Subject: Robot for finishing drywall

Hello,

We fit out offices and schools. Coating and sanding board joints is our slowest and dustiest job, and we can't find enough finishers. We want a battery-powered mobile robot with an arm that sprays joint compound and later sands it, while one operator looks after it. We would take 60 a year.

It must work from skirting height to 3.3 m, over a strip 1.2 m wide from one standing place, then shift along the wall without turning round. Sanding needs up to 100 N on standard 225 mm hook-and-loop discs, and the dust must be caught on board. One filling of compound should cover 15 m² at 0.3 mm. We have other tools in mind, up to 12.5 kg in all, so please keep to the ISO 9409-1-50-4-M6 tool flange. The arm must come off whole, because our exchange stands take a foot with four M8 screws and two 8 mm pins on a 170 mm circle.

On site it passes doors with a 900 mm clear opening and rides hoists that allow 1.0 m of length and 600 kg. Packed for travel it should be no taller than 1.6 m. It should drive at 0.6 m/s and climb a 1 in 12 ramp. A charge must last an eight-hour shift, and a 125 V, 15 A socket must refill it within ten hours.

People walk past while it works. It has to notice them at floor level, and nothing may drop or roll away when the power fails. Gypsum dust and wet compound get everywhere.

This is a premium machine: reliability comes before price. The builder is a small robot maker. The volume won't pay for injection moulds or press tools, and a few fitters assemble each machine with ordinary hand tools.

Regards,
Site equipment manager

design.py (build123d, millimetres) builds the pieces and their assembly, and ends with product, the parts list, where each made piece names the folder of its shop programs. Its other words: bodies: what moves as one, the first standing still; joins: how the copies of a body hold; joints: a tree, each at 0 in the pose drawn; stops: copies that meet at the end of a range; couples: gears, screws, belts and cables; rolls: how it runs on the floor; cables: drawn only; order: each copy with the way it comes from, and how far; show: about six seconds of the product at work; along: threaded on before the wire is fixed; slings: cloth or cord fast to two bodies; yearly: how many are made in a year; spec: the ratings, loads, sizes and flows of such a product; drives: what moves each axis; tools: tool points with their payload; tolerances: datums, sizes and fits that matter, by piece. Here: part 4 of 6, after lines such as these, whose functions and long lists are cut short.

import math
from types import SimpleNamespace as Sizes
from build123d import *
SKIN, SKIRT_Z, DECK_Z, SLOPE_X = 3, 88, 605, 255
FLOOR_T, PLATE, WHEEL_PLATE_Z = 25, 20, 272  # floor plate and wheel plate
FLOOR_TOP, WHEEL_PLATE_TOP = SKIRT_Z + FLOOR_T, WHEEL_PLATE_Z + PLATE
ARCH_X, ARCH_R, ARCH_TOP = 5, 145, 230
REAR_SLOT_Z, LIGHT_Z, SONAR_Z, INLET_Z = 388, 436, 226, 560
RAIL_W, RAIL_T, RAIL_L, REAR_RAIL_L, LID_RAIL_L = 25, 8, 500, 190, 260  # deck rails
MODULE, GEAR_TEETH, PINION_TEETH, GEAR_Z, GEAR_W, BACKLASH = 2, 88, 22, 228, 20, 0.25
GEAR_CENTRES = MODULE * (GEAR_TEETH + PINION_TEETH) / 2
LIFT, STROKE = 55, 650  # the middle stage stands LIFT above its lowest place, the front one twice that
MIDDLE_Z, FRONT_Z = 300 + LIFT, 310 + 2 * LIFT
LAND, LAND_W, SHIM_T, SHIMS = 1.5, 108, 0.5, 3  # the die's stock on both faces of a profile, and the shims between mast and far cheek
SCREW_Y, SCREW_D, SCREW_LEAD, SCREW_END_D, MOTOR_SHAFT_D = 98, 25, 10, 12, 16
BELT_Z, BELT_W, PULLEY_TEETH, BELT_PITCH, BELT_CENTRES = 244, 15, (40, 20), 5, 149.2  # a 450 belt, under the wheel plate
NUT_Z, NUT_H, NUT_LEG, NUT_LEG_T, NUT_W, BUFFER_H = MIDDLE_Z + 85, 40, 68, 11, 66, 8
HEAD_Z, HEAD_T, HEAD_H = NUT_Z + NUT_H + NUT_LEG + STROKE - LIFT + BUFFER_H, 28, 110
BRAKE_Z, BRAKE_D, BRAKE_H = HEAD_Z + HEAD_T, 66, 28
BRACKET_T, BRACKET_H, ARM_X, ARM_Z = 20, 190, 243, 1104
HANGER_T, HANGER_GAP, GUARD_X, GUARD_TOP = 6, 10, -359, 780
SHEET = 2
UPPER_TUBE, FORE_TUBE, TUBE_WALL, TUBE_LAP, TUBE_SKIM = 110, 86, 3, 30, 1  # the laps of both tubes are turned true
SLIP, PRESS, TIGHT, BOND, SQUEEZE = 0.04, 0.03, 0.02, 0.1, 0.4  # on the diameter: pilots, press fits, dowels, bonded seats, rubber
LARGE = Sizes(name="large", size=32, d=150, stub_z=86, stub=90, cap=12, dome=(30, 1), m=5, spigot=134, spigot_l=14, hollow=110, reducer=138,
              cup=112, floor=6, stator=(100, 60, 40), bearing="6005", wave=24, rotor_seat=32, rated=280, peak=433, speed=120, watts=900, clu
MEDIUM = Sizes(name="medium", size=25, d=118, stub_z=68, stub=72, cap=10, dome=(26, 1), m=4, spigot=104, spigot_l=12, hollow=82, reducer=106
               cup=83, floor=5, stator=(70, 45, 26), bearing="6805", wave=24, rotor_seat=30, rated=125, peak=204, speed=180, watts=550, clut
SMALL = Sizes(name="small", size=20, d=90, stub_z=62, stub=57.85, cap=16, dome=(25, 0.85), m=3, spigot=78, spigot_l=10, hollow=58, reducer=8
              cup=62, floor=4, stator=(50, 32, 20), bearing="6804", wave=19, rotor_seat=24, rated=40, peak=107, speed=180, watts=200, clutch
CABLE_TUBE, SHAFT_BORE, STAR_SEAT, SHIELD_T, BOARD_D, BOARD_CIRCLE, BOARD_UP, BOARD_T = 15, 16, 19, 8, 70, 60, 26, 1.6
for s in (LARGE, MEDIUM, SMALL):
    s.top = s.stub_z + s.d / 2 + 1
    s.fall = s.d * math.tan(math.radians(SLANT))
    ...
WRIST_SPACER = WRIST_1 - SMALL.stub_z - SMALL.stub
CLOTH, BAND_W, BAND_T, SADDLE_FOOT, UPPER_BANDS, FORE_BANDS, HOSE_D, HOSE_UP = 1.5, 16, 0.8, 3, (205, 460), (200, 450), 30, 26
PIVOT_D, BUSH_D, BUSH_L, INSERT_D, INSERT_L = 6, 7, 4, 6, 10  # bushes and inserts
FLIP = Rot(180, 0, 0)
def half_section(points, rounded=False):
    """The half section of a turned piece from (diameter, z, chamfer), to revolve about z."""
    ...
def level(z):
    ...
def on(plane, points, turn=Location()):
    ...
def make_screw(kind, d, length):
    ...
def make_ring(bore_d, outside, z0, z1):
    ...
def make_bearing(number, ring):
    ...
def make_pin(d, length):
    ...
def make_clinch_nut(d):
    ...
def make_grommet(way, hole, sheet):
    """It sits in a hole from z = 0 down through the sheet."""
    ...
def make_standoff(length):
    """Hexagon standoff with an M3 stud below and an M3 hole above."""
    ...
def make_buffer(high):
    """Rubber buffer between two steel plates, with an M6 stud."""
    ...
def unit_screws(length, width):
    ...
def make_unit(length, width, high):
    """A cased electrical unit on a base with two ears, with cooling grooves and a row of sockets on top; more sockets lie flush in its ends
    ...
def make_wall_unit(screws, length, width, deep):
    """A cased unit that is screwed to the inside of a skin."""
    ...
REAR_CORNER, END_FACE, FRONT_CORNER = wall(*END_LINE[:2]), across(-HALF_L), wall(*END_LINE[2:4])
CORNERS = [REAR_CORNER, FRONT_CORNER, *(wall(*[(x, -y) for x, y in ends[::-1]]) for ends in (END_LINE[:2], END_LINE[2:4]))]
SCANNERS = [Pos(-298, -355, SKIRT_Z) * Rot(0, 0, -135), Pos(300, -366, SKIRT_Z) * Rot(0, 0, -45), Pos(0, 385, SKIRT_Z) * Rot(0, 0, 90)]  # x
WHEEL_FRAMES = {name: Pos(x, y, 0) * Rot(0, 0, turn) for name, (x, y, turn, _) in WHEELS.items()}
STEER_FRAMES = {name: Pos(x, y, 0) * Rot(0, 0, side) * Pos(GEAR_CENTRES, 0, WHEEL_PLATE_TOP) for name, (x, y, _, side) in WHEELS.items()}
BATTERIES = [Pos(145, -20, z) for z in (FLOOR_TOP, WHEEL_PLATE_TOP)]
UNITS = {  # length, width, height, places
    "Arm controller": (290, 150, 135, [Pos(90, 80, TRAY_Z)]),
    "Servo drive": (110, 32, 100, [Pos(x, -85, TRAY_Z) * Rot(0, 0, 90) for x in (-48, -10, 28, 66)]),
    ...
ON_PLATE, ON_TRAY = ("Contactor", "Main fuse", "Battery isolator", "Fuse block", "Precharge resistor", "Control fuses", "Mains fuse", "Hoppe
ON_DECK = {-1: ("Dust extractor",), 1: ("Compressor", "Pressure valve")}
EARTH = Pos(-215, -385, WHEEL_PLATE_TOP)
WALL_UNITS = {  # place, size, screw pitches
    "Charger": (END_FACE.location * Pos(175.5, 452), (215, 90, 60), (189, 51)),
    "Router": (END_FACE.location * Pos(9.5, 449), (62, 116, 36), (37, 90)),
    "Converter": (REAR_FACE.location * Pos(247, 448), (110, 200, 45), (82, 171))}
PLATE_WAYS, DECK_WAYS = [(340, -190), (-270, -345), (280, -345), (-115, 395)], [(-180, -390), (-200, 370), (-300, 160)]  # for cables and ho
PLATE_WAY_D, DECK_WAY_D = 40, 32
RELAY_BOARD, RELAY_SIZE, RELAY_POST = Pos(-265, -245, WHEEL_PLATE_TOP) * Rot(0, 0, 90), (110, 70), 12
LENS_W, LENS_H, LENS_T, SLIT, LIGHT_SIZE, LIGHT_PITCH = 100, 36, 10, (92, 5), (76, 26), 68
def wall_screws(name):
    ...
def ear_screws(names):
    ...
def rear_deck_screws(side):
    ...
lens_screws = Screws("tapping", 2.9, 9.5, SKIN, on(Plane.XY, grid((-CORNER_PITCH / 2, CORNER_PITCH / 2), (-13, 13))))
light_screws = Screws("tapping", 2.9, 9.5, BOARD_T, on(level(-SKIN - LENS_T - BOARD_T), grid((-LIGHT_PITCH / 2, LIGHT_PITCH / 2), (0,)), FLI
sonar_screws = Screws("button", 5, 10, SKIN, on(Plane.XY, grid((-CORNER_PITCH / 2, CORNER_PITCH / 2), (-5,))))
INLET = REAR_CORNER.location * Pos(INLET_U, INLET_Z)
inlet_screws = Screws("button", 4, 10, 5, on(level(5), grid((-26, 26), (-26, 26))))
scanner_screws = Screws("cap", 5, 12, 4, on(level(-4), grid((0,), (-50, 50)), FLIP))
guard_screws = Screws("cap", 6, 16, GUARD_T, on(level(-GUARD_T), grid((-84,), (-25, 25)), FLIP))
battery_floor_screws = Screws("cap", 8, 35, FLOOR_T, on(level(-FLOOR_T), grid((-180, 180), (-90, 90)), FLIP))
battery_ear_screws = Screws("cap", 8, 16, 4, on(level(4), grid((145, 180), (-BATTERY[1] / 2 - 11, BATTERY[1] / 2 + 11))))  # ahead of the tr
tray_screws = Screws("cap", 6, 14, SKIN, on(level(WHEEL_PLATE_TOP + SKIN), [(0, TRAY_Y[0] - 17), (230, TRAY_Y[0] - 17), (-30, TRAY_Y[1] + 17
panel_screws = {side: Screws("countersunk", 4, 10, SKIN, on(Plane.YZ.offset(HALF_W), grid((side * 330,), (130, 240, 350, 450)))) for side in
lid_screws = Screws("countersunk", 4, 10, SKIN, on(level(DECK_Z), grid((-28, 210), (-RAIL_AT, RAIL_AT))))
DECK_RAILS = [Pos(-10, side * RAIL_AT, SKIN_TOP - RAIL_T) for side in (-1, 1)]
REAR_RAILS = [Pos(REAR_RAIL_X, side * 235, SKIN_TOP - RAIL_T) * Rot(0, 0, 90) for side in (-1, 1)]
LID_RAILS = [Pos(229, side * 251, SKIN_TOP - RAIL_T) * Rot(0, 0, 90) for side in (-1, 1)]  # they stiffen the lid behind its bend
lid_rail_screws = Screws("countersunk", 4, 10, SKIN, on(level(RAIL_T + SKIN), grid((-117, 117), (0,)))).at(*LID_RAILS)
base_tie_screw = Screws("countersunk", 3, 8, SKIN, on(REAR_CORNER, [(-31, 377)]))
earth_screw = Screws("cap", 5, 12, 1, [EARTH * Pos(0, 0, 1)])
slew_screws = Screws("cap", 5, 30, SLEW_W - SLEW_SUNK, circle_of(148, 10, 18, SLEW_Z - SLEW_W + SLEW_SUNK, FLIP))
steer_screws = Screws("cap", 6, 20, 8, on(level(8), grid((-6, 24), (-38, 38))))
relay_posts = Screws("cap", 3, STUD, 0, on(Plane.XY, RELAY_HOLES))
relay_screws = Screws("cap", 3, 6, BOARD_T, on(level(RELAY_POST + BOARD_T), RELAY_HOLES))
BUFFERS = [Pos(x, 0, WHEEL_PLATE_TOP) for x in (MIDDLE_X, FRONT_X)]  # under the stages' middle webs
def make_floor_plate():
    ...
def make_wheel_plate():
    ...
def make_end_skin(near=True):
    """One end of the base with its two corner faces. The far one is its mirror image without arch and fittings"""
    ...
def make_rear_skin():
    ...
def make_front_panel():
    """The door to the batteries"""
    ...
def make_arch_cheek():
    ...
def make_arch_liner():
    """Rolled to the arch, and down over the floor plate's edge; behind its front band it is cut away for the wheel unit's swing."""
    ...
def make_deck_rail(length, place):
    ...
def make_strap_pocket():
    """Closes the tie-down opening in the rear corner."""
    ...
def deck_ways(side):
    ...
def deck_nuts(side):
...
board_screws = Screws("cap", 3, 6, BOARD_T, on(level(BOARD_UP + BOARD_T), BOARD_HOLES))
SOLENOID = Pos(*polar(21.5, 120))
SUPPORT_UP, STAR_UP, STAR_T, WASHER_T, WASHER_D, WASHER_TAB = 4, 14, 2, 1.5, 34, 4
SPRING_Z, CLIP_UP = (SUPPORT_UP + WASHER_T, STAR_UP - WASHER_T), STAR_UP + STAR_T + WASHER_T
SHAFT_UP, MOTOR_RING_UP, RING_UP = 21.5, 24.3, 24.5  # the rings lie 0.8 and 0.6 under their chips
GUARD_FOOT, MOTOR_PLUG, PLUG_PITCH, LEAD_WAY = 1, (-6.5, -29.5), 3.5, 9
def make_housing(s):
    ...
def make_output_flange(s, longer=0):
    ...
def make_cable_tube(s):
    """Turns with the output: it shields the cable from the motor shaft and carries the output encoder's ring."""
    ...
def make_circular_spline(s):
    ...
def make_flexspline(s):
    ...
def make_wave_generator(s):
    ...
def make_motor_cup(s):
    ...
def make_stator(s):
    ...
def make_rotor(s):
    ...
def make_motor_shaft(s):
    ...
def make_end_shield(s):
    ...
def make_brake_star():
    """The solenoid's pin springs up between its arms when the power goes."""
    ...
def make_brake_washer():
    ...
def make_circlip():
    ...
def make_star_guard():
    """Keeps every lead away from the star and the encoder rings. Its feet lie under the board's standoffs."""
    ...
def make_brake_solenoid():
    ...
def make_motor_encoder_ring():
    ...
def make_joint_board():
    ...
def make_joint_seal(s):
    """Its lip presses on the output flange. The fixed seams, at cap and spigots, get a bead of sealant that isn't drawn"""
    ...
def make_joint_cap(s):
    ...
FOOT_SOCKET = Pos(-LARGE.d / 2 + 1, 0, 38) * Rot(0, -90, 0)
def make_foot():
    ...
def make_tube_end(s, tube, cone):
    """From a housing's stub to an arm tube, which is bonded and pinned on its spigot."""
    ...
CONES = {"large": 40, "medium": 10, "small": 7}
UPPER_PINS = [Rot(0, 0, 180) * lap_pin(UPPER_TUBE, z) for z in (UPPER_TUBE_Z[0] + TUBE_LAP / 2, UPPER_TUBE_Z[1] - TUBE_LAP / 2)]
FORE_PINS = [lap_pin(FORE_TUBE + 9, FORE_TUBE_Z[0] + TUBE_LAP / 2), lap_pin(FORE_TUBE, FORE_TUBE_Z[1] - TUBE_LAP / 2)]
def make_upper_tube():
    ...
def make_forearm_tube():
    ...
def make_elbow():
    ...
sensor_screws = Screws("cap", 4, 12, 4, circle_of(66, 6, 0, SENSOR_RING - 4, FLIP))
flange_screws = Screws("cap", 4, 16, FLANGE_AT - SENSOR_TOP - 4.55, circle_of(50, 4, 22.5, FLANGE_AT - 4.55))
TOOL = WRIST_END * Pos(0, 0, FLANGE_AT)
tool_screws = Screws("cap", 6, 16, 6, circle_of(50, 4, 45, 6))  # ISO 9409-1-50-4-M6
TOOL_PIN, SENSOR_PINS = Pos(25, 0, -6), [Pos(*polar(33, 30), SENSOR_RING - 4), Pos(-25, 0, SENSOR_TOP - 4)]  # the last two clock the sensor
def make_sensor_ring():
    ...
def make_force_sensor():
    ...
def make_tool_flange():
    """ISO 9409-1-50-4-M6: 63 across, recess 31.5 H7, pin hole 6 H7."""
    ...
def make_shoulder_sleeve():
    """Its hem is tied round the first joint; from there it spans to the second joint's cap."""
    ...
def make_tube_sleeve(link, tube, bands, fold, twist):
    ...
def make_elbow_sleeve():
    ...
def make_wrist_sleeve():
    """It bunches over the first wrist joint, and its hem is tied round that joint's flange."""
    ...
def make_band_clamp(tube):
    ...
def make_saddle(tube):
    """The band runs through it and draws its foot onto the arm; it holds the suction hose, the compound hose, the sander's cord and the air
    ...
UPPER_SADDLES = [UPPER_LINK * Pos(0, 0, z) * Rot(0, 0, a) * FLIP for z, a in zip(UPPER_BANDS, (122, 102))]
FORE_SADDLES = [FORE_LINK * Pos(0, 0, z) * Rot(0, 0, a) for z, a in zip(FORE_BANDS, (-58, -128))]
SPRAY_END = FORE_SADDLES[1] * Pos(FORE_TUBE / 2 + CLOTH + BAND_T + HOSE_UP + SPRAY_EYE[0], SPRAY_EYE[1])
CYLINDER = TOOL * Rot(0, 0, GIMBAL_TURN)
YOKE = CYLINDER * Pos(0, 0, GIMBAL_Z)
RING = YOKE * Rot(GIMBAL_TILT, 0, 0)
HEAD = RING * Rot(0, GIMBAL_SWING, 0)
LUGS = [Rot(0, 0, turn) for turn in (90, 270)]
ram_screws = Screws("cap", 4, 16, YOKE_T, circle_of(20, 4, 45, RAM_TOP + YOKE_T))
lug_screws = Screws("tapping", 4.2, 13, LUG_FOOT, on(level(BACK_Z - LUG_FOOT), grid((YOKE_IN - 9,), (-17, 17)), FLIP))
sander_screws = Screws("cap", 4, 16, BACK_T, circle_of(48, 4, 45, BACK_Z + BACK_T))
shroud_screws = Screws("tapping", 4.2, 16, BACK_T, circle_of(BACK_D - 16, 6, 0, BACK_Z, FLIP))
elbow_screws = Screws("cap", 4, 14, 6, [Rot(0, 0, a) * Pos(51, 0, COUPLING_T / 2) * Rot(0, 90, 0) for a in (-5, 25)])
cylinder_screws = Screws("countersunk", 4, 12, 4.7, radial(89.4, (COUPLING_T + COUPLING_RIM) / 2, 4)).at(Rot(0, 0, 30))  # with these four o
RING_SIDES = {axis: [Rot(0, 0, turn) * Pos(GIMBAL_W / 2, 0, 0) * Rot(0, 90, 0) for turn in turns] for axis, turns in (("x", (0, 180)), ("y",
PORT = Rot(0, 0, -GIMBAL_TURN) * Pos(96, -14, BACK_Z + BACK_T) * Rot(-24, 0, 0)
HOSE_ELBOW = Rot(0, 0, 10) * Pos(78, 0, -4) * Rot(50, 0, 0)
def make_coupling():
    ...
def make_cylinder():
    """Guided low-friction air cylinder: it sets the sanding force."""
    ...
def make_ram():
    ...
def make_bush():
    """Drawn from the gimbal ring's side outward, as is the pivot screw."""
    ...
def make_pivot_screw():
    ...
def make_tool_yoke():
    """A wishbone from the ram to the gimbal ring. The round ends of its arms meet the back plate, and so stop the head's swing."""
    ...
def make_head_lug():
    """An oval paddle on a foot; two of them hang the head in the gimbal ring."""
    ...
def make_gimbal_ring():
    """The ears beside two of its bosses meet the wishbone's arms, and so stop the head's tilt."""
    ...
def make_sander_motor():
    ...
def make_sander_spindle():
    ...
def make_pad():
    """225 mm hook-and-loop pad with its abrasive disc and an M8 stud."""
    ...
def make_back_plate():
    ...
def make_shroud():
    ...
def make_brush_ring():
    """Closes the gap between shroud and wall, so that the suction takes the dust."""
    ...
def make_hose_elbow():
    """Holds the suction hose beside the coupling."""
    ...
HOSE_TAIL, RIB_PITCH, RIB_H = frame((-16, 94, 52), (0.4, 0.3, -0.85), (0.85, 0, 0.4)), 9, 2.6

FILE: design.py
def make_sander_hose():
    """Corrugated: from the cuff on the arm's hose, through the holder, to the shroud."""
    port = TOOL.inverse() * HEAD * PORT
    at, way = lambda place, z: (place * Pos(0, 0, z)).position, lambda place: Plane(place).z_dir
    path = Wire([Edge.make_spline([at(HOSE_TAIL, 0), Vector(4, 122, 6), Vector(14, 136, -32), Vector(34, 112, -55), Vector(58, 70, -47), at(HOSE_ELBOW, -30)], [way(HOSE_TAIL), way(HOSE_ELBOW)]), Edge.make_line(at(HOSE_ELBOW, -30), at(HOSE_ELBOW, 30)),
                 Edge.make_spline([at(HOSE_ELBOW, 30), Vector(88, -50, 26), Vector(94, -66, 68), at(port, -26)], [way(HOSE_ELBOW), way(port)]), Edge.make_line(at(port, -26), at(port, -4.2))])
    return corrugated(path, HOSE_D, (3, 6))


def make_arm_connector():
    """The socket in the arm's foot with its plug"""
    with BuildPart() as connector:
        revolve(half_section([(0, -7), (16, -7), (16, 0), (21, 0), (21, 6), (18, 6), (18, 20, 3), (0, 20)]), Axis.Z)
    return connector.part


# ================================================================ every copy with its body and place, in the order of assembly
PLACES, BODIES, JOINS, STEPS, SCREWS = {}, {"base": []}, [], [[]], {}
HERE = Location()


def towards(place, way):
    return [round(v, 5) for v in (place * Pos(*way)).position - place.position]


def way_in(place, way, travel, then):
    """Out along way, in the place's own axes; then are further moves, in the robot's axes."""
    return {"path": [towards(place, Vector(way) * travel), *map(list, then)]} if then else {"from": towards(place, way), "travel": travel}


def put(names, bodies, places=HERE, way=(0, 0, 1), travel=200, then=(), **how):
    """Adds a piece, or the parts of one unit, at each place, and returns the copies' names."""
    names, bodies = ([v] if isinstance(v, str) else v for v in (names, bodies))
    added = []
    for place in [places] if isinstance(places, Location) else places:
        copies = []
        for name, body in zip(names, bodies):
            PLACES.setdefault(name, []).append(place)
            copies.append(f"{name}-{len(PLACES[name])}")
            BODIES.setdefault(body, []).append(copies[-1])
        step = {"put": copies, **(how or way_in(place, way, travel, then))}
        if added and len(names) == 1 and STEPS[-1][-1].get("from", 0) == step.get("from"):
            STEPS[-1][-1]["put"] += copies
        else:
            STEPS[-1].append(step)
        added += copies
    return added if len(added) > 1 else added[0]


def screw_in(screws, body, *frames, clear=2, then=(), lock=True):
    """Machine screws get thread lock, unless they are left dry for service; tapping screws get none."""
    name = screws.name + ", thread lock" * (lock and screws.kind != "tapping")
    SCREWS[name] = screws
    return put(name, body, screws.at(*frames or [HERE]).places, travel=screws.length + clear, then=then)


def clinch(sheet_copy, body, sheet, *patterns):
    """Presses a nut into the back of the sheet for each screw."""
    for screws in patterns:
        if screws.places:
            nuts = put(f"Clinch nut M{screws.d}", body, [place * Pos(0, 0, -screws.grip - sheet) * FLIP for place in screws.places], travel=6)
            JOINS.extend([nut, sheet_copy, "press"] for nut in ([nuts] if isinstance(nuts, str) else nuts))


def grommet(name, places, sheet_copy):
    for place in places:
        join(put(name, "base", place), "press", sheet_copy)


def tie_mounts(screws, body, then=()):
    put("Tie mount", body, [place * Pos(0, 0, -screws.grip) * FLIP for place in screws.places], travel=12, then=then)
    screw_in(screws, body)


def dowels(size, body, places, holder, way=(0, 0, 1)):
    for place in places:
        join(put(f"Dowel {size}", body, place, way, 25), "press", holder)


def join(copy, kind, *others):
    JOINS.extend([copy, other, kind] for other in others)
    return copy


def bench():
    """What follows is built aside."""
    STEPS.append([])


def mount(name, place=HERE, way=(0, 0, 1), travel=200, then=()):
    """The group from the bench goes on."""
    steps = STEPS.pop()
    STEPS[-1] += [{"group": name, "steps": steps}, {"put": ["@" + name], **way_in(place, way, travel, then)}]


def bearing(number, inner_body, outer_body, place, way=(0, 0, 1)):
    return put([f"Bearing {number} inner ring", f"Bearing {number} outer ring"], [inner_body, outer_body], place, way)


def put_unit(name):
    length, width, _, places = UNITS[name]
    put(name, "base", places, **({"travel": 20, "then": [(0, -15, 0), (0, 0, 400)]} if name == "Spray pump" else {}))  # it stands under the deck's rail
    screw_in(unit_screws(length, width), "base", *places)


# ---- the welded chassis
floor = put("Floor plate", "base")
cheeks = put("Arch cheek", "base", [Pos(ARCH_X + side * (ARCH_R + 4), 0, 0) for side in (-1, 1)])
liner = join(put("Arch liner", "base"), "weld", floor)
wheel_plate = put("Wheel plate", "base")
for cheek in cheeks:
    join(cheek, "weld", floor, wheel_plate)
for cheek in put("Mast cheek", "base", [HERE, FAR_CHEEK]):
    join(cheek, "weld", wheel_plate)
join(put("Rear skin", "base", way=(-1, 0, 0)), "weld", floor, wheel_plate, "Mast cheek-1", "Mast cheek-2")
for name, side, rail, rear_rail in zip(("Near skin", "Far skin"), (-1, 1), DECK_RAILS, REAR_RAILS):
    bench()
    skin = put(name, "base")
    clinch(skin, "base", SKIN, panel_screws[side], *[inlet_screws.at(INLET)] * (side < 0))
    mount(name.lower(), way=(0, side, 0))
    join(skin, "weld", floor, wheel_plate)
    join(put("Deck rail", "base", rail), "weld", skin)
    join(put("Rear deck rail", "base", rear_rail), "weld", "Rear skin-1")
join(liner, "weld", "Near skin-1")
join(put("Strap pocket", "base", REAR_CORNER.location, (0, 1, 0)), "weld", "Near skin-1")
grommet("Plate grommet", on(level(WHEEL_PLATE_TOP), PLATE_WAYS), wheel_plate)

# ---- wheel units and scanners
for name, at in WHEEL_FRAMES.items():
    swivel, wheel, pinion, axle = f"{name} swivel", f"{name} wheel", f"{name} pinion", at * AXLE
    shaft_at = STEER_FRAMES[name] * Rot(0, 0, 180 / PINION_TEETH)
    put(["Slewing ring inner", "Slewing ring outer"], [swivel, "base"], at, (0, 0, -1))
    screw_in(slew_screws, "base", at)
    put(["Steering motor", "Steering motor shaft"], ["base", pinion], STEER_FRAMES[name])
    PLACES["Steering motor shaft"][-1] = shaft_at
    screw_in(steer_screws, "base", STEER_FRAMES[name])
    put("Steering pinion", pinion, shaft_at * Pos(0, 0, PINION_Z), (0, 0, -1))
    put("Pinion washer", pinion, shaft_at * Pos(0, 0, PINION_Z - 1.5), (0, 0, -1))
    screw_in(pinion_screw, pinion, shaft_at)
    put("Pinion guard", "base", STEER_FRAMES[name], (0, 0, -1), 60, [towards(STEER_FRAMES[name], (-GEAR_CENTRES, 0, 0)), (0, 0, -200)])
    screw_in(guard_cup_screws, "base", STEER_FRAMES[name])
    bench()
    dowels("8x20", swivel, [at * pin for pin in FORK_PINS], put("Wheel fork", swivel, axle))
    put(["Wheel motor", "Wheel motor flange"], [swivel, wheel], axle)
    screw_in(drive_screws, swivel, axle)
    put("Motor cover", swivel, axle)
    screw_in(cover_screws, swivel, axle)
    rim = put("Rim", wheel, axle, (0, 0, -1))
    screw_in(rim_screws, wheel, axle)
    join(put("Tyre", wheel, axle, (0, 0, -1)), "glue", rim)
    bench()
    put("Steering gear", swivel, at)
    put("Gear shield", swivel, at, (0, 0, -1))
    screw_in(gear_shield_screws, swivel, at)
    mount(f"{name} steering gear")
    screw_in(fork_screws, swivel, at)
    mount(f"{name} wheel unit", way=(0, 0, -1))
    screw_in(gear_screws, swivel, at)
put("Safety laser scanner", "base", SCANNERS, (0, 0, -1))
screw_in(scanner_screws, "base", *SCANNERS, lock=False)
put("Scanner guard", "base", SCANNERS, (0, 0, -1))
screw_in(guard_screws, "base", *SCANNERS)

# ---- what the skins carry
for k, corner in enumerate(CORNERS):
    light, sonar = corner.location * Pos(0, LIGHT_Z), corner.location * Pos(0, SONAR_Z)
    bench()
    put("Light lens", "base", light)
    put("Light board", "base", light * Pos(0, 0, -SKIN - LENS_T - BOARD_T), (0, 0, -1))
    screw_in(light_screws, "base", light)
    mount(f"light strip {k + 1}", light, (0, 0, -1), 60, [(0, 0, 250)])
    screw_in(lens_screws, "base", light)
    if k < 2:
        put("Corner sonar", "base", sonar, (0, 0, -1), 30, [(0, 260, 0), (800, 0, 0)])
        screw_in(sonar_screws, "base", sonar, lock=False)
tie_mounts(base_tie_screw, "base")
put("Charging inlet", "base", INLET)
screw_in(inlet_screws, "base", INLET, lock=False)
put("Earth terminal", "base", EARTH)
screw_in(earth_screw, "base", lock=False)
for name, (place, *_) in WALL_UNITS.items():
    put(name, "base", place, (0, 0, -1), 35, [(0, 0, 300)])
    screw_in(wall_screws(name), "base", place, lock=False)

# ---- mast and lift
bench()

put("Mast", "base", MAST)
put("Guide rail", "base", GUIDE_RAILS["mast"], (1, 0, 0))
screw_in(rail_screws, "base", *GUIDE_RAILS["mast"])
mount("mast")
for k in range(SHIMS):
    put("Mast shim", "base", Pos(0, k * SHIM_T, 0), travel=320)
for screws in cheek_screws:
    screw_in(screws, "base")
put("Limit switch", "base", LIMIT_SWITCHES)
screw_in(switch_screws, "base", *LIMIT_SWITCHES, lock=False)
put("Buffer", "base", BUFFERS[0])
put("Tall buffer", "base", BUFFERS[1])
put(["Screw support", "Screw support sleeve"], ["base", "lift screw"], SCREW_AXIS)
screw_in(support_screws, "base")
for stage, at in (("middle stage", MIDDLE), ("front stage", FRONT)):
    bench()
    put(stage.capitalize(), stage, at)
    put("Guide block", stage, [at * place for place in GUIDE_BLOCKS], (-1, 0, 0))
    screw_in(block_screws.at(*GUIDE_BLOCKS), stage, at)
    if stage == "middle stage":
        put("Guide rail", stage, GUIDE_RAILS["middle"], (1, 0, 0))
        screw_in(rail_screws, stage, *GUIDE_RAILS["middle"])
        put("Nut bracket", stage, way=(0, 1, 0))
        screw_in(nut_bracket_screws, stage)
    else:
        dowels("8x20", stage, BRACKET_PINS, "Front stage-1")
        put("Chain anchor", stage, way=(0, 1, 0))
        screw_in(anchor_screws, stage)
        put("Chain end", stage, chain_bolts[1].places)
    mount(stage)
screw, _ = put(["Ball screw", "Ball nut"], ["lift screw", "middle stage"], SCREW_AXIS)
put("Screw lock nut", "lift screw", SCREW_AXIS, (0, 0, -1), 70, [(800, 0, 0)])
put("Screw pulley", "lift screw", SCREW_AXIS, (0, 0, -1), 60, [(800, 0, 0)])
screw_in(pulley_screw(SCREW_END_D), "lift screw", SCREW_AXIS, clear=25, then=[(800, 0, 0)])
bench()
put("Motor cradle", "base", MOTOR_AXIS)
put(["Lift motor", "Lift motor shaft"], ["base", "lift rotor"], MOTOR_AXIS)
screw_in(lift_motor_screws, "base")
put("Motor pulley", "lift rotor", MOTOR_AXIS, (0, 0, -1))
screw_in(pulley_screw(MOTOR_SHAFT_D), "lift rotor", MOTOR_AXIS, clear=15)
mount("lift motor")
put("Lift belt", "base", SCREW_AXIS, in_place="wound")  # an endless belt, slipped over the pulleys from below while the cradle is slack
put("Washer M8", "base", [place * Pos(0, 0, -1.6) for place in cradle_screws.places], travel=20)
screw_in(cradle_screws, "base")
put("Belt guard", "base", way=(0, 0, -1), travel=50, then=[(800, 0, 0)])
screw_in(belt_guard_screws, "base")
screw_in(nut_screws, "middle stage")
bench()
head = put("Screw head", "base")
join(put("Screw bumper", "base", SCREW_AXIS, (0, 0, -1)), "glue", head)
mount("screw head")
screw_in(head_screws, "base")
for place in HEAD_PINS:  # their holes are reamed through both, once the screw runs true
    join(put("Dowel 8x30", "base", place, travel=35), "press", head, "Mast-1")
inner, _ = bearing("6002", "lift screw", "base", SCREW_AXIS * Pos(0, 0, BRAKE_Z - 9))
join(inner, "glue", screw)  # slid on with retaining compound, as a press would load the thrust bearings
put(["Screw brake", "Screw brake hub"], ["base", "lift screw"], SCREW_AXIS)
screw_in(brake_screws, "base")
put("Chain end", "base", chain_bolts[0].places)
bench()
sheave = put("Chain sheave", "sheave", SHEAVE_AXIS)
rings = [bearing("6804", "middle stage", "sheave", SHEAVE_AXIS * Pos(0, 0, z), (0, 0, way)) for z, way in ((4, -1), (29, 1))]
axle = put("Sheave axle", "middle stage", SHEAVE_AXIS, (0, 0, -1))
for inner, outer in rings:
    join(inner, "glue", axle), join(outer, "press", sheave)
mount("sheave", SHEAVE_AXIS)
put("Large washer M8", "middle stage", SHEAVE_AXIS * Pos(0, 0, 36))
screw_in(sheave_screw, "middle stage")

# ---- batteries, electrics and deck
for name in ON_PLATE:
    put_unit(name)
put("Short standoff", "base", relay_posts.at(RELAY_BOARD).places)
put("Relay board", "base", RELAY_BOARD * Pos(0, 0, RELAY_POST))
screw_in(relay_screws, "base", RELAY_BOARD, lock=False)
bench()
clinch(put("Electrical tray", "base"), "base", SKIN, *ear_screws(ON_TRAY))
for name in ON_TRAY:
    put_unit(name)
mount("electrical tray")
screw_in(tray_screws, "base")
for place, screws in zip(BATTERIES, (battery_floor_screws, battery_ear_screws)):  # both slide in from the front
    put("Battery", "base", place, (1, 0, 0), 500)
    screw_in(screws, "base", place)
put("Front panel", "base", way=(1, 0, 0))
for screws in panel_screws.values():
    screw_in(screws, "base", lock=False)
for side, name in ((-1, "Near rear deck"), (1, "Far rear deck")):
    bench()
    deck = put(name, "base")
    clinch(deck, "base", SKIN, *deck_nuts(side))
    grommet("Deck grommet", deck_ways(side), deck)
    mount(name.lower())
    screw_in(rear_deck_screws(side), "base", lock=False)

# ---- cable carrier, and the units on the rear decks
bench()
put("Carrier hanger", "front stage")
put("Moving carrier leg", "front stage", way=(0, -1, 0))
screw_in(carrier_screws[1], "front stage")
mount("carrier hanger", travel=800)
put("Hanger spacer", "front stage", [place * Pos(0, 0, -HANGER_T - HANGER_GAP) for place in hanger_screws.places], (1, 0, 0), travel=60)
screw_in(hanger_screws, "front stage")
for unit in ON_DECK[-1] + ON_DECK[1]:
    put_unit(unit)
put("Bag drawer", "bag drawer", EXTRACTOR, (-1, 0, 0))
holster = put("Holster", "base", HOLSTER)
screw_in(holster_screws, "base", HOLSTER, lock=False)
bench()
adapter = put("Spray adapter", "base", ADAPTER)
put("Spray gun", "base", ADAPTER)
screw_in(gun_screws, "base", ADAPTER)
mount("spray head")
join(adapter, "rests", holster)

# ---- cabinet and enclosure
BAILS = ("lower latch", "upper latch")
for side, name in ((-1, "Cabinet"), (1, "Enclosure")):
    bench()
    walls = put(f"{name} wall", "base")
    clinch(walls, "base", SHEET, hinge_screws[0].at(HINGE) if side < 0 else hatch_screws)
    ends = []
    if side < 0:
        put("Cabinet band", "base", way=(1, 1, 0), travel=20, then=[(0, 0, 400)])
        ends.append(put("Cabinet end", "base"))
        screw_in(band_screws, "base")
    front = join(put(f"{name} front", "base", way=(1, 0, 0)), "weld", walls, *ends)
    if side < 0:
        bench()
        clinch(fence := put("Cabinet fence", "base"), "base", SHEET, channel_screws, mast_guard_screws)
        mount("cabinet fence", way=(0, 1, 0), travel=400)
    else:
        fence = put("Enclosure fence", "base", travel=400)
    join(fence, "weld", walls, front)
    join(put(f"{name} roof", "base"), "weld", walls, fence, *ends)
    put(f"{name} plinth", "base", way=(0, 0, -1))
    for fitting, (neck, place) in FITTINGS.items() if side > 0 else ():
        put(fitting, "base", place)
        put(f"Bulkhead nut M{neck}", "base", place * Pos(0, 0, -SHEET) * FLIP, travel=28)
    screw_in(plinth_screws[side], "base")
    if side < 0:
        put("Latch pocket", "base", LATCHES, (0, 0, -1), travel=30)
        screw_in(pocket_screws, "base", *LATCHES)
        grommet("Riser cuff", [ROOF_WAY], "Cabinet roof-1")
        put("Mast guard", "base", way=(0, 1, 0))
        screw_in(mast_guard_screws, "base")
        put("Carrier channel", "base", way=(0, 1, 0))
        screw_in(channel_screws, "base")
        put("Fixed carrier leg", "base", way=(0, 1, 0))
        screw_in(carrier_screws[0], "base")
        put("Vent", "base", VENTS)
        screw_in(vent_screws, "base", *VENTS)
        bench()
        clinch(put("Door", "door"), "door", SHEET, hinge_screws[1].at(HINGE))
        mount("door", way=(-1, -0.4, 0))
        put(["Hinge leaf", "Door leaf"], ["base", "door"], HINGE)
        for screws, body in zip(hinge_screws, ("base", "door")):
            screw_in(screws, body, HINGE)
        put("Latch keeper", "door", KEEPERS)
        screw_in(keeper_screws, "door", *KEEPERS)
        for place, bail in zip(LATCHES, BAILS):
            put(["Draw latch", "Latch bail"], ["base", bail], place)
        screw_in(latch_screws, "base", *LATCHES)
    else:
        put("Grille", "base", GRILLE)
        screw_in(grille_screws, "base", GRILLE)
        put("Enclosure hatch", "base", way=(-1, 0, 0))
        screw_in(hatch_screws, "base", lock=False)
        tie_mounts(enclosure_tie_screw, "base", then=[(60, 0, 0), (0, 0, -450)])
        join(put("Edge trim", "base", way=(1, 0, 0)), "clamp", fence)
        put("Antenna gasket", "base")
        put("Antenna dome", "base")
        screw_in(dome_screws, "base")
        put("Emergency stop button", "base", STOP_BUTTON)
        put("Key switch", "base", KEY_SWITCH)
        put("Switch nut", "base", [place * Pos(0, 0, -SHEET) * FLIP for place in (STOP_BUTTON, KEY_SWITCH)], travel=28)
    if side < 0:
        mount("cabinet", travel=800)
        join(put("Riser hose", "base", in_place="threaded"), "press", "Dust extractor-1", "Riser cuff-1")
    else:
        mount("enclosure", travel=100, then=[(0, 30, 0), (0, 0, 600)])
    for screws in [cabinet_screws[side]] * (side < 0) + [front_screws[side]]:
        screw_in(screws, "base", lock=False)
bench()
clinch(put("Deck lid", "base"), "base", SKIN, *fence_screws.values())
put("Lid rail", "base", LID_RAILS, (0, 0, -1))
screw_in(lid_rail_screws, "base")
mount("deck lid", way=(1, 0, 0), travel=600)
for screws in (lid_screws, *fence_screws.values()):
    screw_in(screws, "base", lock=False)

# ---- arm bracket and hood
put("Side panel", "front stage", way=(0, -1, 0), travel=1, then=[(0, 0, 250)])
screw_in(side_panel_screws, "front stage")
bracket = put("Arm bracket", "front stage", way=(0, 1, 0))
screw_in(bracket_screws, "front stage")
bench()
join(put("Hood plate", "front stage"), "weld", put("Hood skirt", "front stage", way=(0, 0, -1)))
bench()
clinch(put("Hood panel", "front stage"), "front stage", SHEET, hood_panel_screws)
mount("hood panel", way=(0, 0, -1))
screw_in(hood_panel_screws, "front stage")
tie_mounts(hood_tie_screws, "front stage")
put("Camera housing", "front stage", way=(0, 0, -1))
screw_in(camera_housing_screws, "front stage")
put("Depth camera", "front stage", way=(1, 0, 0))
screw_in(camera_screws, "front stage", lock=False)
mount("hood")
screw_in(hood_screws, "front stage")
put("Hood cap", "front stage")
screw_in(cap_screws, "front stage", lock=False)


# ---- arm
def build_joint(j):
    """One joint, on the bench: the motor cup and the gear set go into the casting from below, motor, brake and encoder rings from above."""
    s, at, size, rotor = j.size, j.at, j.size.name.capitalize(), f"{j.name} rotor"
    deck, below = at * Pos(0, 0, s.deck), (0, 0, -1)
    bench()
    j.casting = put(f"{size} joint housing", j.housing, at)
    dowels("4x16", j.housing, [at * reducer_pin(s)], j.casting, below)
    cup = put(f"{size} motor cup", j.housing, at, below)
    front = bearing(s.bearing, rotor, j.housing, at * Pos(0, 0, s.bearing_z))
    j.stator = join(put(f"{size} stator", j.housing, at), "glue", cup)
    shaft = put(f"{size} motor shaft", rotor, at)
    j.rotor = join(put(f"{size} rotor", rotor, at), "glue", shaft)
    rear = bearing("6804", rotor, j.housing, at * Pos(0, 0, s.shield_z - 1))
    shield = put(f"{size} end shield", j.housing, at)
    screw_in(shield_screws(s), j.housing, at)
    join(shaft, "press", front[0], rear[0]), join(front[1], "glue", cup), join(rear[1], "glue", shield)
    _, j.flexspline, j.wave = put([f"{size} circular spline", f"{size} flexspline", f"{size} wave generator"], [j.housing, j.output, rotor], at, below)
    PLACES[f"{size} flexspline"][-1] = j.flange
    join(j.wave, "press", shaft)
    screw_in(reducer_screws(s), j.housing, at)
    join(put(f"{size} joint seal", j.housing, at, below), "press", j.casting)
    bench()
    j.out = put("Long output flange" if j.name == "wrist 1" else f"{size} output flange", j.output, j.flange)
    dowels("4x16", j.output, [j.flange * output_pin(s)], j.out)
    mount(f"{j.name} flange", j.flange, below)
    screw_in(output_screws(s), j.output, j.flange)
    tube = join(put(f"{size} cable tube", j.output, j.flange), "press", j.out)
    put("Brake solenoid", j.housing, deck * SOLENOID)
    put("Support washer", rotor, deck)
    put(f"{size} brake spring", rotor, deck)
    put("Star guard", j.housing, deck)
    put("Long standoff", j.housing, [deck * Pos(*p, GUARD_FOOT) for p in BOARD_HOLES])
    j.clutch = [put("Brake washer", rotor, deck * Pos(0, 0, STAR_UP - WASHER_T)), put("Brake star", f"{j.name} star", deck * Pos(0, 0, STAR_UP))]
    put("Brake washer", rotor, deck * Pos(0, 0, STAR_UP + STAR_T))
    join(put("Circlip", rotor, deck), "snap", shaft)
    join(put("Motor encoder ring", rotor, deck), "glue", shaft)
    join(put("Output encoder ring", j.output, deck), "glue", tube)


def close_joint(j):
    """Once the links are joined and the bus is threaded. The leads are long enough to be plugged in with the board held over the casting."""
    deck = j.at * Pos(0, 0, j.size.deck)
    put("Joint board", j.housing, deck * Pos(0, 0, BOARD_UP), travel=60)
    screw_in(board_screws, j.housing, deck, lock=False)
    put(f"{j.size.name.capitalize()} joint cap", j.housing, j.at, travel=60)
    screw_in(cap_joint_screws(j.size), j.housing, j.at, lock=False)


def tube_end(name, j, body):
    """Its spigot goes into the joint's stub."""
    end = put(name, body, j.at * stub_face(j.size))
    screw_in(spigot_screws(j.size), body, j.at * stub_face(j.size))
    return end


dowels("8x20", "front stage", [FOOT * place for place in FOOT_PINS], bracket)
put("Arm foot", "front stage", FOOT)
screw_in(foot_screws, "front stage", FOOT)
put("Arm connector", "front stage", FOOT * FOOT_SOCKET)
base, shoulder, elbow, wrist_1, wrist_2, wrist_3 = JOINTS
bench()
for j in (base, shoulder):
    build_joint(j)
    mount(f"{j.name} joint", j.at)
screw_in(spigot_screws(LARGE), shoulder.output, shoulder.flange)
upper_tube_end = tube_end("Large tube end", shoulder, "upper arm")
upper_tube = join(put("Upper arm tube", "upper arm", UPPER_LINK), "glue", upper_tube_end)
build_joint(elbow)
elbow_tube_end = join(tube_end("Medium tube end", elbow, "upper arm"), "glue", upper_tube)
mount("elbow joint", UPPER_LINK)
for pin, end in zip(UPPER_PINS, (upper_tube_end, elbow_tube_end)):
    dowels("4x8", "upper arm", [UPPER_LINK * pin], end, (0, 0, -1))
elbow_casting = put("Elbow", "forearm", ELBOW)
screw_in(spigot_screws(MEDIUM), "forearm", elbow.flange)
fore_tube = join(put("Forearm tube", "forearm", FORE_LINK), "glue", elbow_casting)
build_joint(wrist_1)
wrist_tube_end = join(tube_end("Small tube end", wrist_1, "forearm"), "glue", fore_tube)
mount("wrist 1 joint", FORE_LINK)
for pin, end in zip(FORE_PINS, (elbow_casting, wrist_tube_end)):
    dowels("4x8", "forearm", [FORE_LINK * pin], end, (0, 0, -1))
for j in (wrist_2, wrist_3):
    build_joint(j)
    mount(f"{j.name} joint", j.at, (-1, 0, 0))
    screw_in(spigot_screws(SMALL), j.housing, j.at * stub_face(SMALL))
bench()
dowels("4x8", "wrist 3", [WRIST_END * SENSOR_PINS[0]], put("Sensor ring", "wrist 3", WRIST_END))
put("Force sensor", "wrist 3", WRIST_END)
screw_in(sensor_screws, "wrist 3", WRIST_END)
bench()
tool_flange = put("Tool flange", "wrist 3", WRIST_END)
dowels("4x8", "wrist 3", [WRIST_END * SENSOR_PINS[1]], tool_flange, (0, 0, -1))
dowels("6x14", "wrist 3", [TOOL * TOOL_PIN], tool_flange)
mount("pinned flange", WRIST_END)
screw_in(flange_screws, "wrist 3", WRIST_END)
mount("tool flange", WRIST_END)
screw_in(spigot_screws(SMALL), "wrist 3", wrist_3.flange)
for j in JOINTS:
    close_joint(j)
mount("arm", FOOT)
for place in spigot_screws(LARGE).at(base.flange).places:
    put(spigot_screws(LARGE).name + ", thread lock", base.output, place, travel=45, then=[(0, 0, -200 if place.position.X < ARM_X - 60 else math.copysign(45, place.position.Z - ARM_Z)), (400, 0, 0)])

# ---- sleeve, band clamps and hose saddles
# The cover is zipped on and its draw cords are tied; a band clamp is unhooked to go round the arm. Zips and cords aren't drawn
stretches = put(["Shoulder sleeve", "Upper arm sleeve", "Elbow sleeve", "Forearm sleeve", "Wrist sleeve"], ["shoulder", "upper arm", "upper arm", "forearm", "forearm"], in_place="opened")
join(stretches[0], "tie", base.casting), join(stretches[4], "tie", wrist_2.casting)
for name, body, tube, saddles, under in (("Upper arm", "upper arm", upper_tube, UPPER_SADDLES, stretches[:3]), ("Forearm", "forearm", fore_tube, FORE_SADDLES, stretches[2:])):
    for k, place in enumerate(saddles):
        saddle = put(f"{name} hose saddle", body, place, (1, 0, 0))
        join(put(f"{name} band clamp", body, place, in_place="opened"), "clamp", *under[k:k + 2], saddle)
    for stretch in under:
        join(stretch, "tie", tube)
join(put("Spray coupling", "forearm", SPRAY_END, travel=30), "glue", saddle)


# ---- sander
def bushed(name, body, place, sides):
    bench()
    part = put(name, body, place)
    for side in sides:
        join(put("Gimbal bush", body, place * side, (0, 0, -1), 10), "press", part)


def pivots(axis):
    put("Pivot screw", "gimbal", [RING * side for side in RING_SIDES[axis]], travel=20)


put("Tool coupling", "wrist 3", TOOL)
screw_in(tool_screws, "wrist 3", TOOL, clear=20)
put("Hose elbow", "wrist 3", TOOL, (1, 0.18, 0))
screw_in(elbow_screws, "wrist 3", TOOL)
bench()
put(["Force cylinder", "Force cylinder ram"], ["wrist 3", "tool yoke"], CYLINDER)
bushed("Tool yoke", "tool yoke", YOKE, RING_SIDES["x"])
mount("tool yoke", TOOL)
screw_in(ram_screws, "tool yoke", CYLINDER)
bench()
put("Back plate", "sander", HEAD)
shroud = put("Shroud", "sander", HEAD)
screw_in(shroud_screws, "sander", HEAD)
join(put("Brush ring", "sander", HEAD), "glue", shroud)
for k, lug in enumerate(LUGS, 1):
    bushed("Head lug", "sander", HEAD * lug, RING_SIDES["x"][:1])
    mount(f"head lug {k}", HEAD, (0, 0, -1))
screw_in(lug_screws.at(*LUGS), "sander", HEAD)
put(["Sander motor", "Sander spindle"], ["sander", "pad"], HEAD, (0, 0, -1))
screw_in(sander_screws, "sander", HEAD)
put("Sanding pad", "pad", HEAD)
bench()
ring = put("Gimbal ring", "gimbal", RING)
for side in RING_SIDES["x"] + RING_SIDES["y"]:
    join(put("Insert M5", "gimbal", RING * side, travel=15), "press", ring)
mount("gimbal ring", HEAD, (0, 0, -1))
pivots("y")
mount("sanding head", RING)
pivots("x")
mount("sander", TOOL)
screw_in(cylinder_screws, "wrist 3", CYLINDER, lock=False)
join(put("Sander hose", "wrist 3", TOOL, in_place="threaded"), "press", "Hose elbow-1", "Shroud-1")  # its cuffs are pushed home; it is drawn stiff, on the wrist


def copies(name, shape):
    return [place * shape for place in PLACES[name]]


def made(name, material, finish=None):
    return {name: {"folder": name.lower().replace(" ", "_"), "material": material, **({"finish": finish} if finish else {})}}


def bought(name, what, finish=None, grams=None, **more):
    return {name: {"bought": what, **{k: v for k, v in (("finish", finish), ("grams", grams)) if v}, **more}}


def thread(male, d, pitch, z0, z1):
    return {"male": male, "d": d, "pitch": pitch, "from": [0, 0, z0], "to": [0, 0, z1]}


if __name__ == "__main__":
    assembly = Compound(children=[
        *copies("Floor plate", make_floor_plate()),  # Floor plate
        *copies("Arch cheek", make_arch_cheek()),  # Arch cheek
        *copies("Arch liner", make_arch_liner()),  # Arch liner
        *copies("Wheel plate", make_wheel_plate()),  # Wheel plate
        *copies("Mast cheek", make_mast_cheek()),  # Mast cheek
        *copies("Rear skin", make_rear_skin()),  # Rear skin
        *copies("Near skin", make_end_skin()),  # Near skin
        *copies("Clinch nut M4", make_clinch_nut(4)),  # Clinch nut M4
        *copies("Deck rail", make_deck_rail(RAIL_L, DECK_RAILS[0])),  # Deck rail

        *copies("Rear deck rail", make_deck_rail(REAR_RAIL_L, REAR_RAILS[0])),  # Rear deck rail
        *copies("Far skin", make_end_skin(near=False)),  # Far skin
        *copies("Strap pocket", make_strap_pocket()),  # Strap pocket
        *copies("Plate grommet", make_grommet(34, PLATE_WAY_D, PLATE)),  # Plate grommet
        *copies("Steering motor", make_steering_motor()),  # Steering motor
        *copies("Steering motor shaft", make_steering_shaft()),  # Steering motor shaft
        *copies("Steering pinion", make_pinion()),  # Steering pinion
        *copies("Pinion washer", make_ring(5.3, 20, 0, 1.5)),  # Pinion washer
        *copies("Pinion guard", make_pinion_guard()),  # Pinion guard
        *copies("Wheel fork", make_fork()),  # Wheel fork
        *copies("Wheel motor", make_wheel_motor()),  # Wheel motor
        *copies("Wheel motor flange", make_wheel_flange()),  # Wheel motor flange
        *copies("Motor cover", make_motor_cover()),  # Motor cover
        *copies("Rim", make_rim()),  # Rim
        *copies("Tyre", make_tyre()),  # Tyre
        *copies("Steering gear", make_steering_gear()),  # Steering gear
        *copies("Gear shield", make_gear_shield()),  # Gear shield
        *copies("Slewing ring inner", make_slew_ring("inner")),  # Slewing ring inner
        *copies("Slewing ring outer", make_slew_ring("outer")),  # Slewing ring outer
        *copies("Safety laser scanner", make_scanner()),  # Safety laser scanner
        *copies("Scanner guard", make_scanner_guard()),  # Scanner guard
        *copies("Light lens", make_light_lens()),  # Light lens
        *copies("Light board", make_light_board()),  # Light board
        *copies("Corner sonar", make_sonar()),  # Corner sonar
        *copies("Charging inlet", make_inlet()),  # Charging inlet
        *copies("Earth terminal", make_earth_lug()),  # Earth terminal
        *copies("Tie mount", make_tie_mount()),  # Tie mount
        *copies("Charger", make_wall_unit(wall_screws("Charger"), *WALL_UNITS["Charger"][1])),  # Charger
        *copies("Router", make_wall_unit(wall_screws("Router"), *WALL_UNITS["Router"][1])),  # Router
        *copies("Converter", make_wall_unit(wall_screws("Converter"), *WALL_UNITS["Converter"][1])),  # Converter
        *copies("Mast", make_mast()),  # Mast
        *copies("Guide rail", make_guide_rail()),  # Guide rail
        *copies("Mast shim", make_mast_shim()),  # Mast shim
        *copies("Limit switch", make_limit_switch()),  # Limit switch
        *copies("Buffer", make_buffer(BUFFER_H)),  # Buffer
        *copies("Tall buffer", make_buffer(FRONT_Z - 2 * LIFT - WHEEL_PLATE_TOP)),  # Tall buffer
        *copies("Screw support", make_screw_support()),  # Screw support
        *copies("Screw support sleeve", make_ring(15, 24, *JOURNAL_Z)),  # Screw support sleeve
        *copies("Middle stage", make_middle_stage()),  # Middle stage
        *copies("Guide block", make_guide_block()),  # Guide block
        *copies("Nut bracket", make_nut_bracket()),  # Nut bracket
        *copies("Front stage", make_front_stage()),  # Front stage
        *copies("Chain anchor", make_chain_anchor()),  # Chain anchor
        *copies("Chain end", make_chain_bolt()),  # Chain end
        *copies("Ball screw", make_ball_screw()),  # Ball screw
        *copies("Ball nut", make_ball_nut()),  # Ball nut
        *copies("Screw lock nut", make_ring(15, 24, JOURNAL_Z[0] - 8, JOURNAL_Z[0])),  # Screw lock nut
        *copies("Screw pulley", make_pulley(PULLEY_TEETH[0], SCREW_END_D)),  # Screw pulley
        *copies("Motor cradle", make_motor_cradle()),  # Motor cradle
        *copies("Lift motor", make_lift_motor()),  # Lift motor
        *copies("Lift motor shaft", make_lift_motor_shaft()),  # Lift motor shaft
        *copies("Motor pulley", make_pulley(PULLEY_TEETH[1], MOTOR_SHAFT_D)),  # Motor pulley
        *copies("Lift belt", make_belt()),  # Lift belt
        *copies("Washer M8", make_ring(8.4, 16, 0, 1.6)),  # Washer M8
        *copies("Belt guard", make_belt_guard()),  # Belt guard
        *copies("Screw head", make_screw_head()),  # Screw head
        *copies("Screw bumper", make_ring(27, 38, HEAD_Z - BUMPER_L, HEAD_Z)),  # Screw bumper
        *copies("Dowel 8x30", make_pin(8, 30)),  # Dowel 8x30
        *copies("Screw brake", make_screw_brake()),  # Screw brake
        *copies("Screw brake hub", make_screw_brake_hub()),  # Screw brake hub
        *copies("Bearing 6002 inner ring", make_bearing("6002", "inner")),  # Bearing 6002 inner ring
        *copies("Bearing 6002 outer ring", make_bearing("6002", "outer")),  # Bearing 6002 outer ring
        *copies("Chain sheave", make_sheave()),  # Chain sheave
        *copies("Bearing 6804 inner ring", make_bearing("6804", "inner")),  # Bearing 6804 inner ring
        *copies("Bearing 6804 outer ring", make_bearing("6804", "outer")),  # Bearing 6804 outer ring
        *copies("Sheave axle", make_sheave_axle()),  # Sheave axle
        *copies("Large washer M8", make_ring(8.4, 24, 0, 2)),  # Large washer M8
        *copies("Contactor", make_unit(*UNITS["Contactor"][:3])),  # Contactor
        *copies("Main fuse", make_unit(*UNITS["Main fuse"][:3])),  # Main fuse
        *copies("Battery isolator", make_isolator()),  # Battery isolator
        *copies("Fuse block", make_unit(*UNITS["Fuse block"][:3])),  # Fuse block
        *copies("Precharge resistor", make_unit(*UNITS["Precharge resistor"][:3])),  # Precharge resistor
        *copies("Control fuses", make_unit(*UNITS["Control fuses"][:3])),  # Control fuses
        *copies("Mains fuse", make_unit(*UNITS["Mains fuse"][:3])),  # Mains fuse
        *copies("Short standoff", make_standoff(RELAY_POST)),  # Short standoff
        *copies("Relay board", make_relay_board()),  # Relay board
        *copies("Electrical tray", make_tray()),  # Electrical tray
        *copies("Clinch nut M5", make_clinch_nut(5)),  # Clinch nut M5
        *copies("Arm controller", make_unit(*UNITS["Arm controller"][:3])),  # Arm controller
        *copies("Servo drive", make_unit(*UNITS["Servo drive"][:3])),  # Servo drive
        *copies("Computer", make_unit(*UNITS["Computer"][:3])),  # Computer
        *copies("Safety controller", make_unit(*UNITS["Safety controller"][:3])),  # Safety controller
        *copies("Battery", make_battery()),  # Battery
        *copies("Front panel", make_front_panel()),  # Front panel
        *copies("Near rear deck", make_rear_deck(-1)),  # Near rear deck
        *copies("Deck grommet", make_grommet(26, DECK_WAY_D, SKIN)),  # Deck grommet
        *copies("Dust extractor", make_extractor()),  # Dust extractor
        *copies("Bag drawer", make_bag_drawer()),  # Bag drawer
        *copies("Far rear deck", make_rear_deck(1)),  # Far rear deck
        *copies("Compressor", make_unit(*UNITS["Compressor"][:3])),  # Compressor
        *copies("Hopper", make_hopper()),  # Hopper
        *copies("Spray pump", make_spray_pump()),  # Spray pump
        *copies("Spray gun", make_spray_gun()),  # Spray gun
        *copies("Spray coupling", make_spray_coupling()),  # Spray coupling
        *copies("Pressure valve", make_unit(*UNITS["Pressure valve"][:3])),  # Pressure valve
        *copies("Cabinet wall", make_cabinet_wall()),  # Cabinet wall
        *copies("Cabinet band", make_cabinet_band()),  # Cabinet band
        *copies("Cabinet end", make_cabinet_wall(end=True)),  # Cabinet end
        *copies("Clinch nut M3", make_clinch_nut(3)),  # Clinch nut M3
        *copies("Cabinet front", make_front(-1)),  # Cabinet front
        *copies("Cabinet fence", make_fence(-1)),  # Cabinet fence
        *copies("Cabinet roof", make_cabinet_roof()),  # Cabinet roof
        *copies("Cabinet plinth", make_plinth(-1)),  # Cabinet plinth
        *copies("Latch pocket", make_latch_pocket()),  # Latch pocket
        *copies("Riser cuff", make_riser_cuff()),  # Riser cuff
        *copies("Riser hose", make_riser()),  # Riser hose
        *copies("Vent", make_vent()),  # Vent
        *copies("Door", make_door()),  # Door
        *copies("Hinge leaf", make_hinge(moving=False)),  # Hinge leaf
        *copies("Door leaf", make_hinge(moving=True)),  # Door leaf
        *copies("Latch keeper", make_keeper()),  # Latch keeper
        *copies("Draw latch", make_latch()),  # Draw latch
        *copies("Latch bail", make_latch_bail()),  # Latch bail
        *copies("Enclosure wall", make_enclosure_wall()),  # Enclosure wall
        *copies("Enclosure front", make_front(1)),  # Enclosure front
        *copies("Enclosure fence", make_fence(1)),  # Enclosure fence
        *copies("Enclosure roof", make_enclosure_roof()),  # Enclosure roof
        *copies("Enclosure plinth", make_plinth(1)),  # Enclosure plinth
        *copies("Grille", make_grille()),  # Grille
        *copies("Enclosure hatch", make_enclosure_hatch()),  # Enclosure hatch
        *copies("Edge trim", make_edge_trim()),  # Edge trim
        *copies("Antenna gasket", make_antenna_gasket()),  # Antenna gasket
        *copies("Antenna dome", make_antenna()),  # Antenna dome
        *copies("Emergency stop button", make_panel_fitting(22, 40, 32)),  # Emergency stop button
        *copies("Key switch", make_panel_fitting(22, 28, 14)),  # Key switch
        *copies("Switch nut", make_ring(22, 30, 0, 6)),  # Switch nut
        *copies("Fill coupling", make_fill_coupling()),  # Fill coupling
        *copies("Air coupling", make_air_coupling()),  # Air coupling
        *copies("Drain valve", make_drain_valve()),  # Drain valve
        *copies("Bulkhead nut M16", make_ring(16, 22, 0, 5)),  # Bulkhead nut M16
        *copies("Bulkhead nut M25", make_ring(25, 32, 0, 6)),  # Bulkhead nut M25
        *copies("Deck lid", make_deck_lid()),  # Deck lid
        *copies("Lid rail", make_deck_rail(LID_RAIL_L, LID_RAILS[0])),  # Lid rail
        *copies("Carrier channel", make_carrier_channel()),  # Carrier channel
        *copies("Mast guard", make_mast_guard()),  # Mast guard
        *copies("Carrier hanger", make_carrier_hanger()),  # Carrier hanger
        *copies("Side panel", make_side_panel()),  # Side panel
        *copies("Fixed carrier leg", make_carrier_leg(0)),  # Fixed carrier leg
        *copies("Moving carrier leg", make_carrier_leg(1)),  # Moving carrier leg
        *copies("Hanger spacer", make_ring(6.4, 14, 0, HANGER_GAP)),  # Hanger spacer
        *copies("Dowel 8x20", make_pin(8, 20)),  # Dowel 8x20
        *copies("Arm bracket", make_arm_bracket()),  # Arm bracket
        *copies("Hood plate", make_hood_plate()),  # Hood plate
        *copies("Hood skirt", make_hood_skirt()),  # Hood skirt
        *copies("Hood panel", make_hood_panel()),  # Hood panel
        *copies("Camera housing", make_camera_housing()),  # Camera housing
        *copies("Depth camera", make_camera()),  # Depth camera
        *copies("Hood cap", make_hood_cap()),  # Hood cap
        *copies("Arm foot", make_foot()),  # Arm foot
        *copies("Arm connector", make_arm_connector()),  # Arm connector
        *copies("Large joint housing", make_housing(LARGE)),  # Large joint housing
        *copies("Large motor cup", make_motor_cup(LARGE)),  # Large motor cup
        *copies("Bearing 6005 inner ring", make_bearing("6005", "inner")),  # Bearing 6005 inner ring
        *copies("Bearing 6005 outer ring", make_bearing("6005", "outer")),  # Bearing 6005 outer ring
        *copies("Large stator", make_stator(LARGE)),  # Large stator
        *copies("Large motor shaft", make_motor_shaft(LARGE)),  # Large motor shaft
        *copies("Large rotor", make_rotor(LARGE)),  # Large rotor
        *copies("Large end shield", make_end_shield(LARGE)),  # Large end shield
        *copies("Large circular spline", make_circular_spline(LARGE)),  # Large circular spline
        *copies("Large flexspline", make_flexspline(LARGE)),  # Large flexspline
        *copies("Large wave generator", make_wave_generator(LARGE)),  # Large wave generator
        *copies("Large joint seal", make_joint_seal(LARGE)),  # Large joint seal
        *copies("Large output flange", make_output_flange(LARGE)),  # Large output flange
        *copies("Large cable tube", make_cable_tube(LARGE)),  # Large cable tube
        *copies("Brake solenoid", make_brake_solenoid()),  # Brake solenoid
        *copies("Support washer", make_ring(STAR_SEAT + 0.1, 26, SUPPORT_UP, SPRING_Z[0])),  # Support washer
        *copies("Large brake spring", make_ring(STAR_SEAT + 0.4, 26, *SPRING_Z)),  # Large brake spring
        *copies("Medium brake spring", make_ring(STAR_SEAT + 0.4, 26, *SPRING_Z)),  # Medium brake spring
        *copies("Small brake spring", make_ring(STAR_SEAT + 0.4, 26, *SPRING_Z)),  # Small brake spring
        *copies("Star guard", make_star_guard()),  # Star guard
        *copies("Brake washer", make_brake_washer()),  # Brake washer
        *copies("Brake star", make_brake_star()),  # Brake star
        *copies("Circlip", make_circlip()),  # Circlip
        *copies("Dowel 4x16", make_pin(4, 16)),  # Dowel 4x16
        *copies("Dowel 4x8", make_pin(4, 8)),  # Dowel 4x8
        *copies("Motor encoder ring", make_motor_encoder_ring()),  # Motor encoder ring
        *copies("Output encoder ring", make_ring(CABLE_TUBE + SLIP, 24, RING_UP - 2.5, RING_UP)),  # Output encoder ring
        *copies("Long standoff", make_standoff(BOARD_UP - GUARD_FOOT)),  # Long standoff
        *copies("Joint board", make_joint_board()),  # Joint board
        *copies("Large joint cap", make_joint_cap(LARGE)),  # Large joint cap
        *copies("Large tube end", make_tube_end(LARGE, UPPER_TUBE, CONES["large"])),  # Large tube end
        *copies("Upper arm tube", make_upper_tube()),  # Upper arm tube
        *copies("Medium joint housing", make_housing(MEDIUM)),  # Medium joint housing
        *copies("Medium motor cup", make_motor_cup(MEDIUM)),  # Medium motor cup
        *copies("Bearing 6805 inner ring", make_bearing("6805", "inner")),  # Bearing 6805 inner ring
        *copies("Bearing 6805 outer ring", make_bearing("6805", "outer")),  # Bearing 6805 outer ring
        *copies("Medium stator", make_stator(MEDIUM)),  # Medium stator
        *copies("Medium motor shaft", make_motor_shaft(MEDIUM)),  # Medium motor shaft
        *copies("Medium rotor", make_rotor(MEDIUM)),  # Medium rotor
        *copies("Medium end shield", make_end_shield(MEDIUM)),  # Medium end shield
        *copies("Medium circular spline", make_circular_spline(MEDIUM)),  # Medium circular spline
        *copies("Medium flexspline", make_flexspline(MEDIUM)),  # Medium flexspline
        *copies("Medium wave generator", make_wave_generator(MEDIUM)),  # Medium wave generator
        *copies("Medium joint seal", make_joint_seal(MEDIUM)),  # Medium joint seal
        *copies("Medium output flange", make_output_flange(MEDIUM)),  # Medium output flange
        *copies("Medium cable tube", make_cable_tube(MEDIUM)),  # Medium cable tube
        *copies("Medium joint cap", make_joint_cap(MEDIUM)),  # Medium joint cap
        *copies("Medium tube end", make_tube_end(MEDIUM, UPPER_TUBE, CONES["medium"])),  # Medium tube end
        *copies("Elbow", make_elbow()),  # Elbow
        *copies("Forearm tube", make_forearm_tube()),  # Forearm tube
        *copies("Small joint housing", make_housing(SMALL)),  # Small joint housing
        *copies("Small motor cup", make_motor_cup(SMALL)),  # Small motor cup
        *copies("Small stator", make_stator(SMALL)),  # Small stator
        *copies("Small motor shaft", make_motor_shaft(SMALL)),  # Small motor shaft
        *copies("Small rotor", make_rotor(SMALL)),  # Small rotor
        *copies("Small end shield", make_end_shield(SMALL)),  # Small end shield
        *copies("Small circular spline", make_circular_spline(SMALL)),  # Small circular spline
        *copies("Small flexspline", make_flexspline(SMALL)),  # Small flexspline
        *copies("Small wave generator", make_wave_generator(SMALL)),  # Small wave generator
        *copies("Small joint seal", make_joint_seal(SMALL)),  # Small joint seal
        *copies("Long output flange", make_output_flange(SMALL, WRIST_SPACER)),  # Long output flange
        *copies("Small cable tube", make_cable_tube(SMALL)),  # Small cable tube
        *copies("Small joint cap", make_joint_cap(SMALL)),  # Small joint cap
        *copies("Small tube end", make_tube_end(SMALL, FORE_TUBE, CONES["small"])),  # Small tube end
        *copies("Small output flange", make_output_flange(SMALL)),  # Small output flange
        *copies("Force sensor", make_force_sensor()),  # Force sensor
        *copies("Sensor ring", make_sensor_ring()),  # Sensor ring
        *copies("Tool flange", make_tool_flange()),  # Tool flange
        *copies("Shoulder sleeve", make_shoulder_sleeve()),  # Shoulder sleeve
        *copies("Upper arm sleeve", make_tube_sleeve(UPPER_LINK, UPPER_TUBE, UPPER_BANDS, 5, -8)),  # Upper arm sleeve
        *copies("Elbow sleeve", make_elbow_sleeve()),  # Elbow sleeve
        *copies("Forearm sleeve", make_tube_sleeve(FORE_LINK, FORE_TUBE, FORE_BANDS, 11, -3)),  # Forearm sleeve
        *copies("Wrist sleeve", make_wrist_sleeve()),  # Wrist sleeve
        *copies("Upper arm hose saddle", make_saddle(UPPER_TUBE)),  # Upper arm hose saddle
        *copies("Upper arm band clamp", make_band_clamp(UPPER_TUBE)),  # Upper arm band clamp
        *copies("Forearm hose saddle", make_saddle(FORE_TUBE)),  # Forearm hose saddle
        *copies("Forearm band clamp", make_band_clamp(FORE_TUBE)),  # Forearm band clamp
        *copies("Dowel 6x14", make_pin(6, 14)),  # Dowel 6x14
        *copies("Tool coupling", make_coupling()),  # Tool coupling
        *copies("Force cylinder", make_cylinder()),  # Force cylinder
        *copies("Force cylinder ram", make_ram()),  # Force cylinder ram
        *copies("Hose elbow", make_hose_elbow()),  # Hose elbow
        *copies("Spray adapter", make_spray_adapter()),  # Spray adapter
        *copies("Holster", make_holster()),  # Holster
        *copies("Tool yoke", make_tool_yoke()),  # Tool yoke
        *copies("Back plate", make_back_plate()),  # Back plate
        *copies("Shroud", make_shroud()),  # Shroud
        *copies("Brush ring", make_brush_ring()),  # Brush ring
        *copies("Head lug", make_head_lug()),  # Head lug
        *copies("Sander motor", make_sander_motor()),  # Sander motor
        *copies("Sander spindle", make_sander_spindle()),  # Sander spindle
        *copies("Sanding pad", make_pad()),  # Sanding pad
        *copies("Gimbal ring", make_gimbal_ring()),  # Gimbal ring
        *copies("Gimbal bush", make_bush()),  # Gimbal bush
        *copies("Insert M5", make_ring(5, INSERT_D, -INSERT_L, 0)),  # Insert M5
        *copies("Pivot screw", make_pivot_screw()),  # Pivot screw
        *copies("Sander hose", make_sander_hose()),  # Sander hose
        *copies("Cap screw M5x30, thread lock", make_screw("cap", 5, 30)),  # Cap screw M5x30, thread lock
        *copies("Cap screw M6x20, thread lock", make_screw("cap", 6, 20)),  # Cap screw M6x20, thread lock
        *copies("Button screw M5x12, thread lock", make_screw("button", 5, 12)),  # Button screw M5x12, thread lock
        *copies("Cap screw M6x22, thread lock", make_screw("cap", 6, 22)),  # Cap screw M6x22, thread lock
        *copies("Cap screw M4x14, thread lock", make_screw("cap", 4, 14)),  # Cap screw M4x14, thread lock
        *copies("Cap screw M8x20, thread lock", make_screw("cap", 8, 20)),  # Cap screw M8x20, thread lock
        *copies("Button screw M4x10, thread lock", make_screw("button", 4, 10)),  # Button screw M4x10, thread lock
        *copies("Cap screw M8x30, thread lock", make_screw("cap", 8, 30)),  # Cap screw M8x30, thread lock
        *copies("Cap screw M5x25, thread lock", make_screw("cap", 5, 25)),  # Cap screw M5x25, thread lock
        *copies("Cap screw M5x12", make_screw("cap", 5, 12)),  # Cap screw M5x12
        *copies("Cap screw M6x16, thread lock", make_screw("cap", 6, 16)),  # Cap screw M6x16, thread lock
        *copies("Tapping screw 2.9x9.5", make_screw("tapping", 2.9, 9.5)),  # Tapping screw 2.9x9.5
        *copies("Button screw M5x10", make_screw("button", 5, 10)),  # Button screw M5x10
        *copies("Countersunk screw M3x8, thread lock", make_screw("countersunk", 3, 8)),  # Countersunk screw M3x8, thread lock
        *copies("Button screw M4x10", make_screw("button", 4, 10)),  # Button screw M4x10
        *copies("Countersunk screw M4x10", make_screw("countersunk", 4, 10)),  # Countersunk screw M4x10
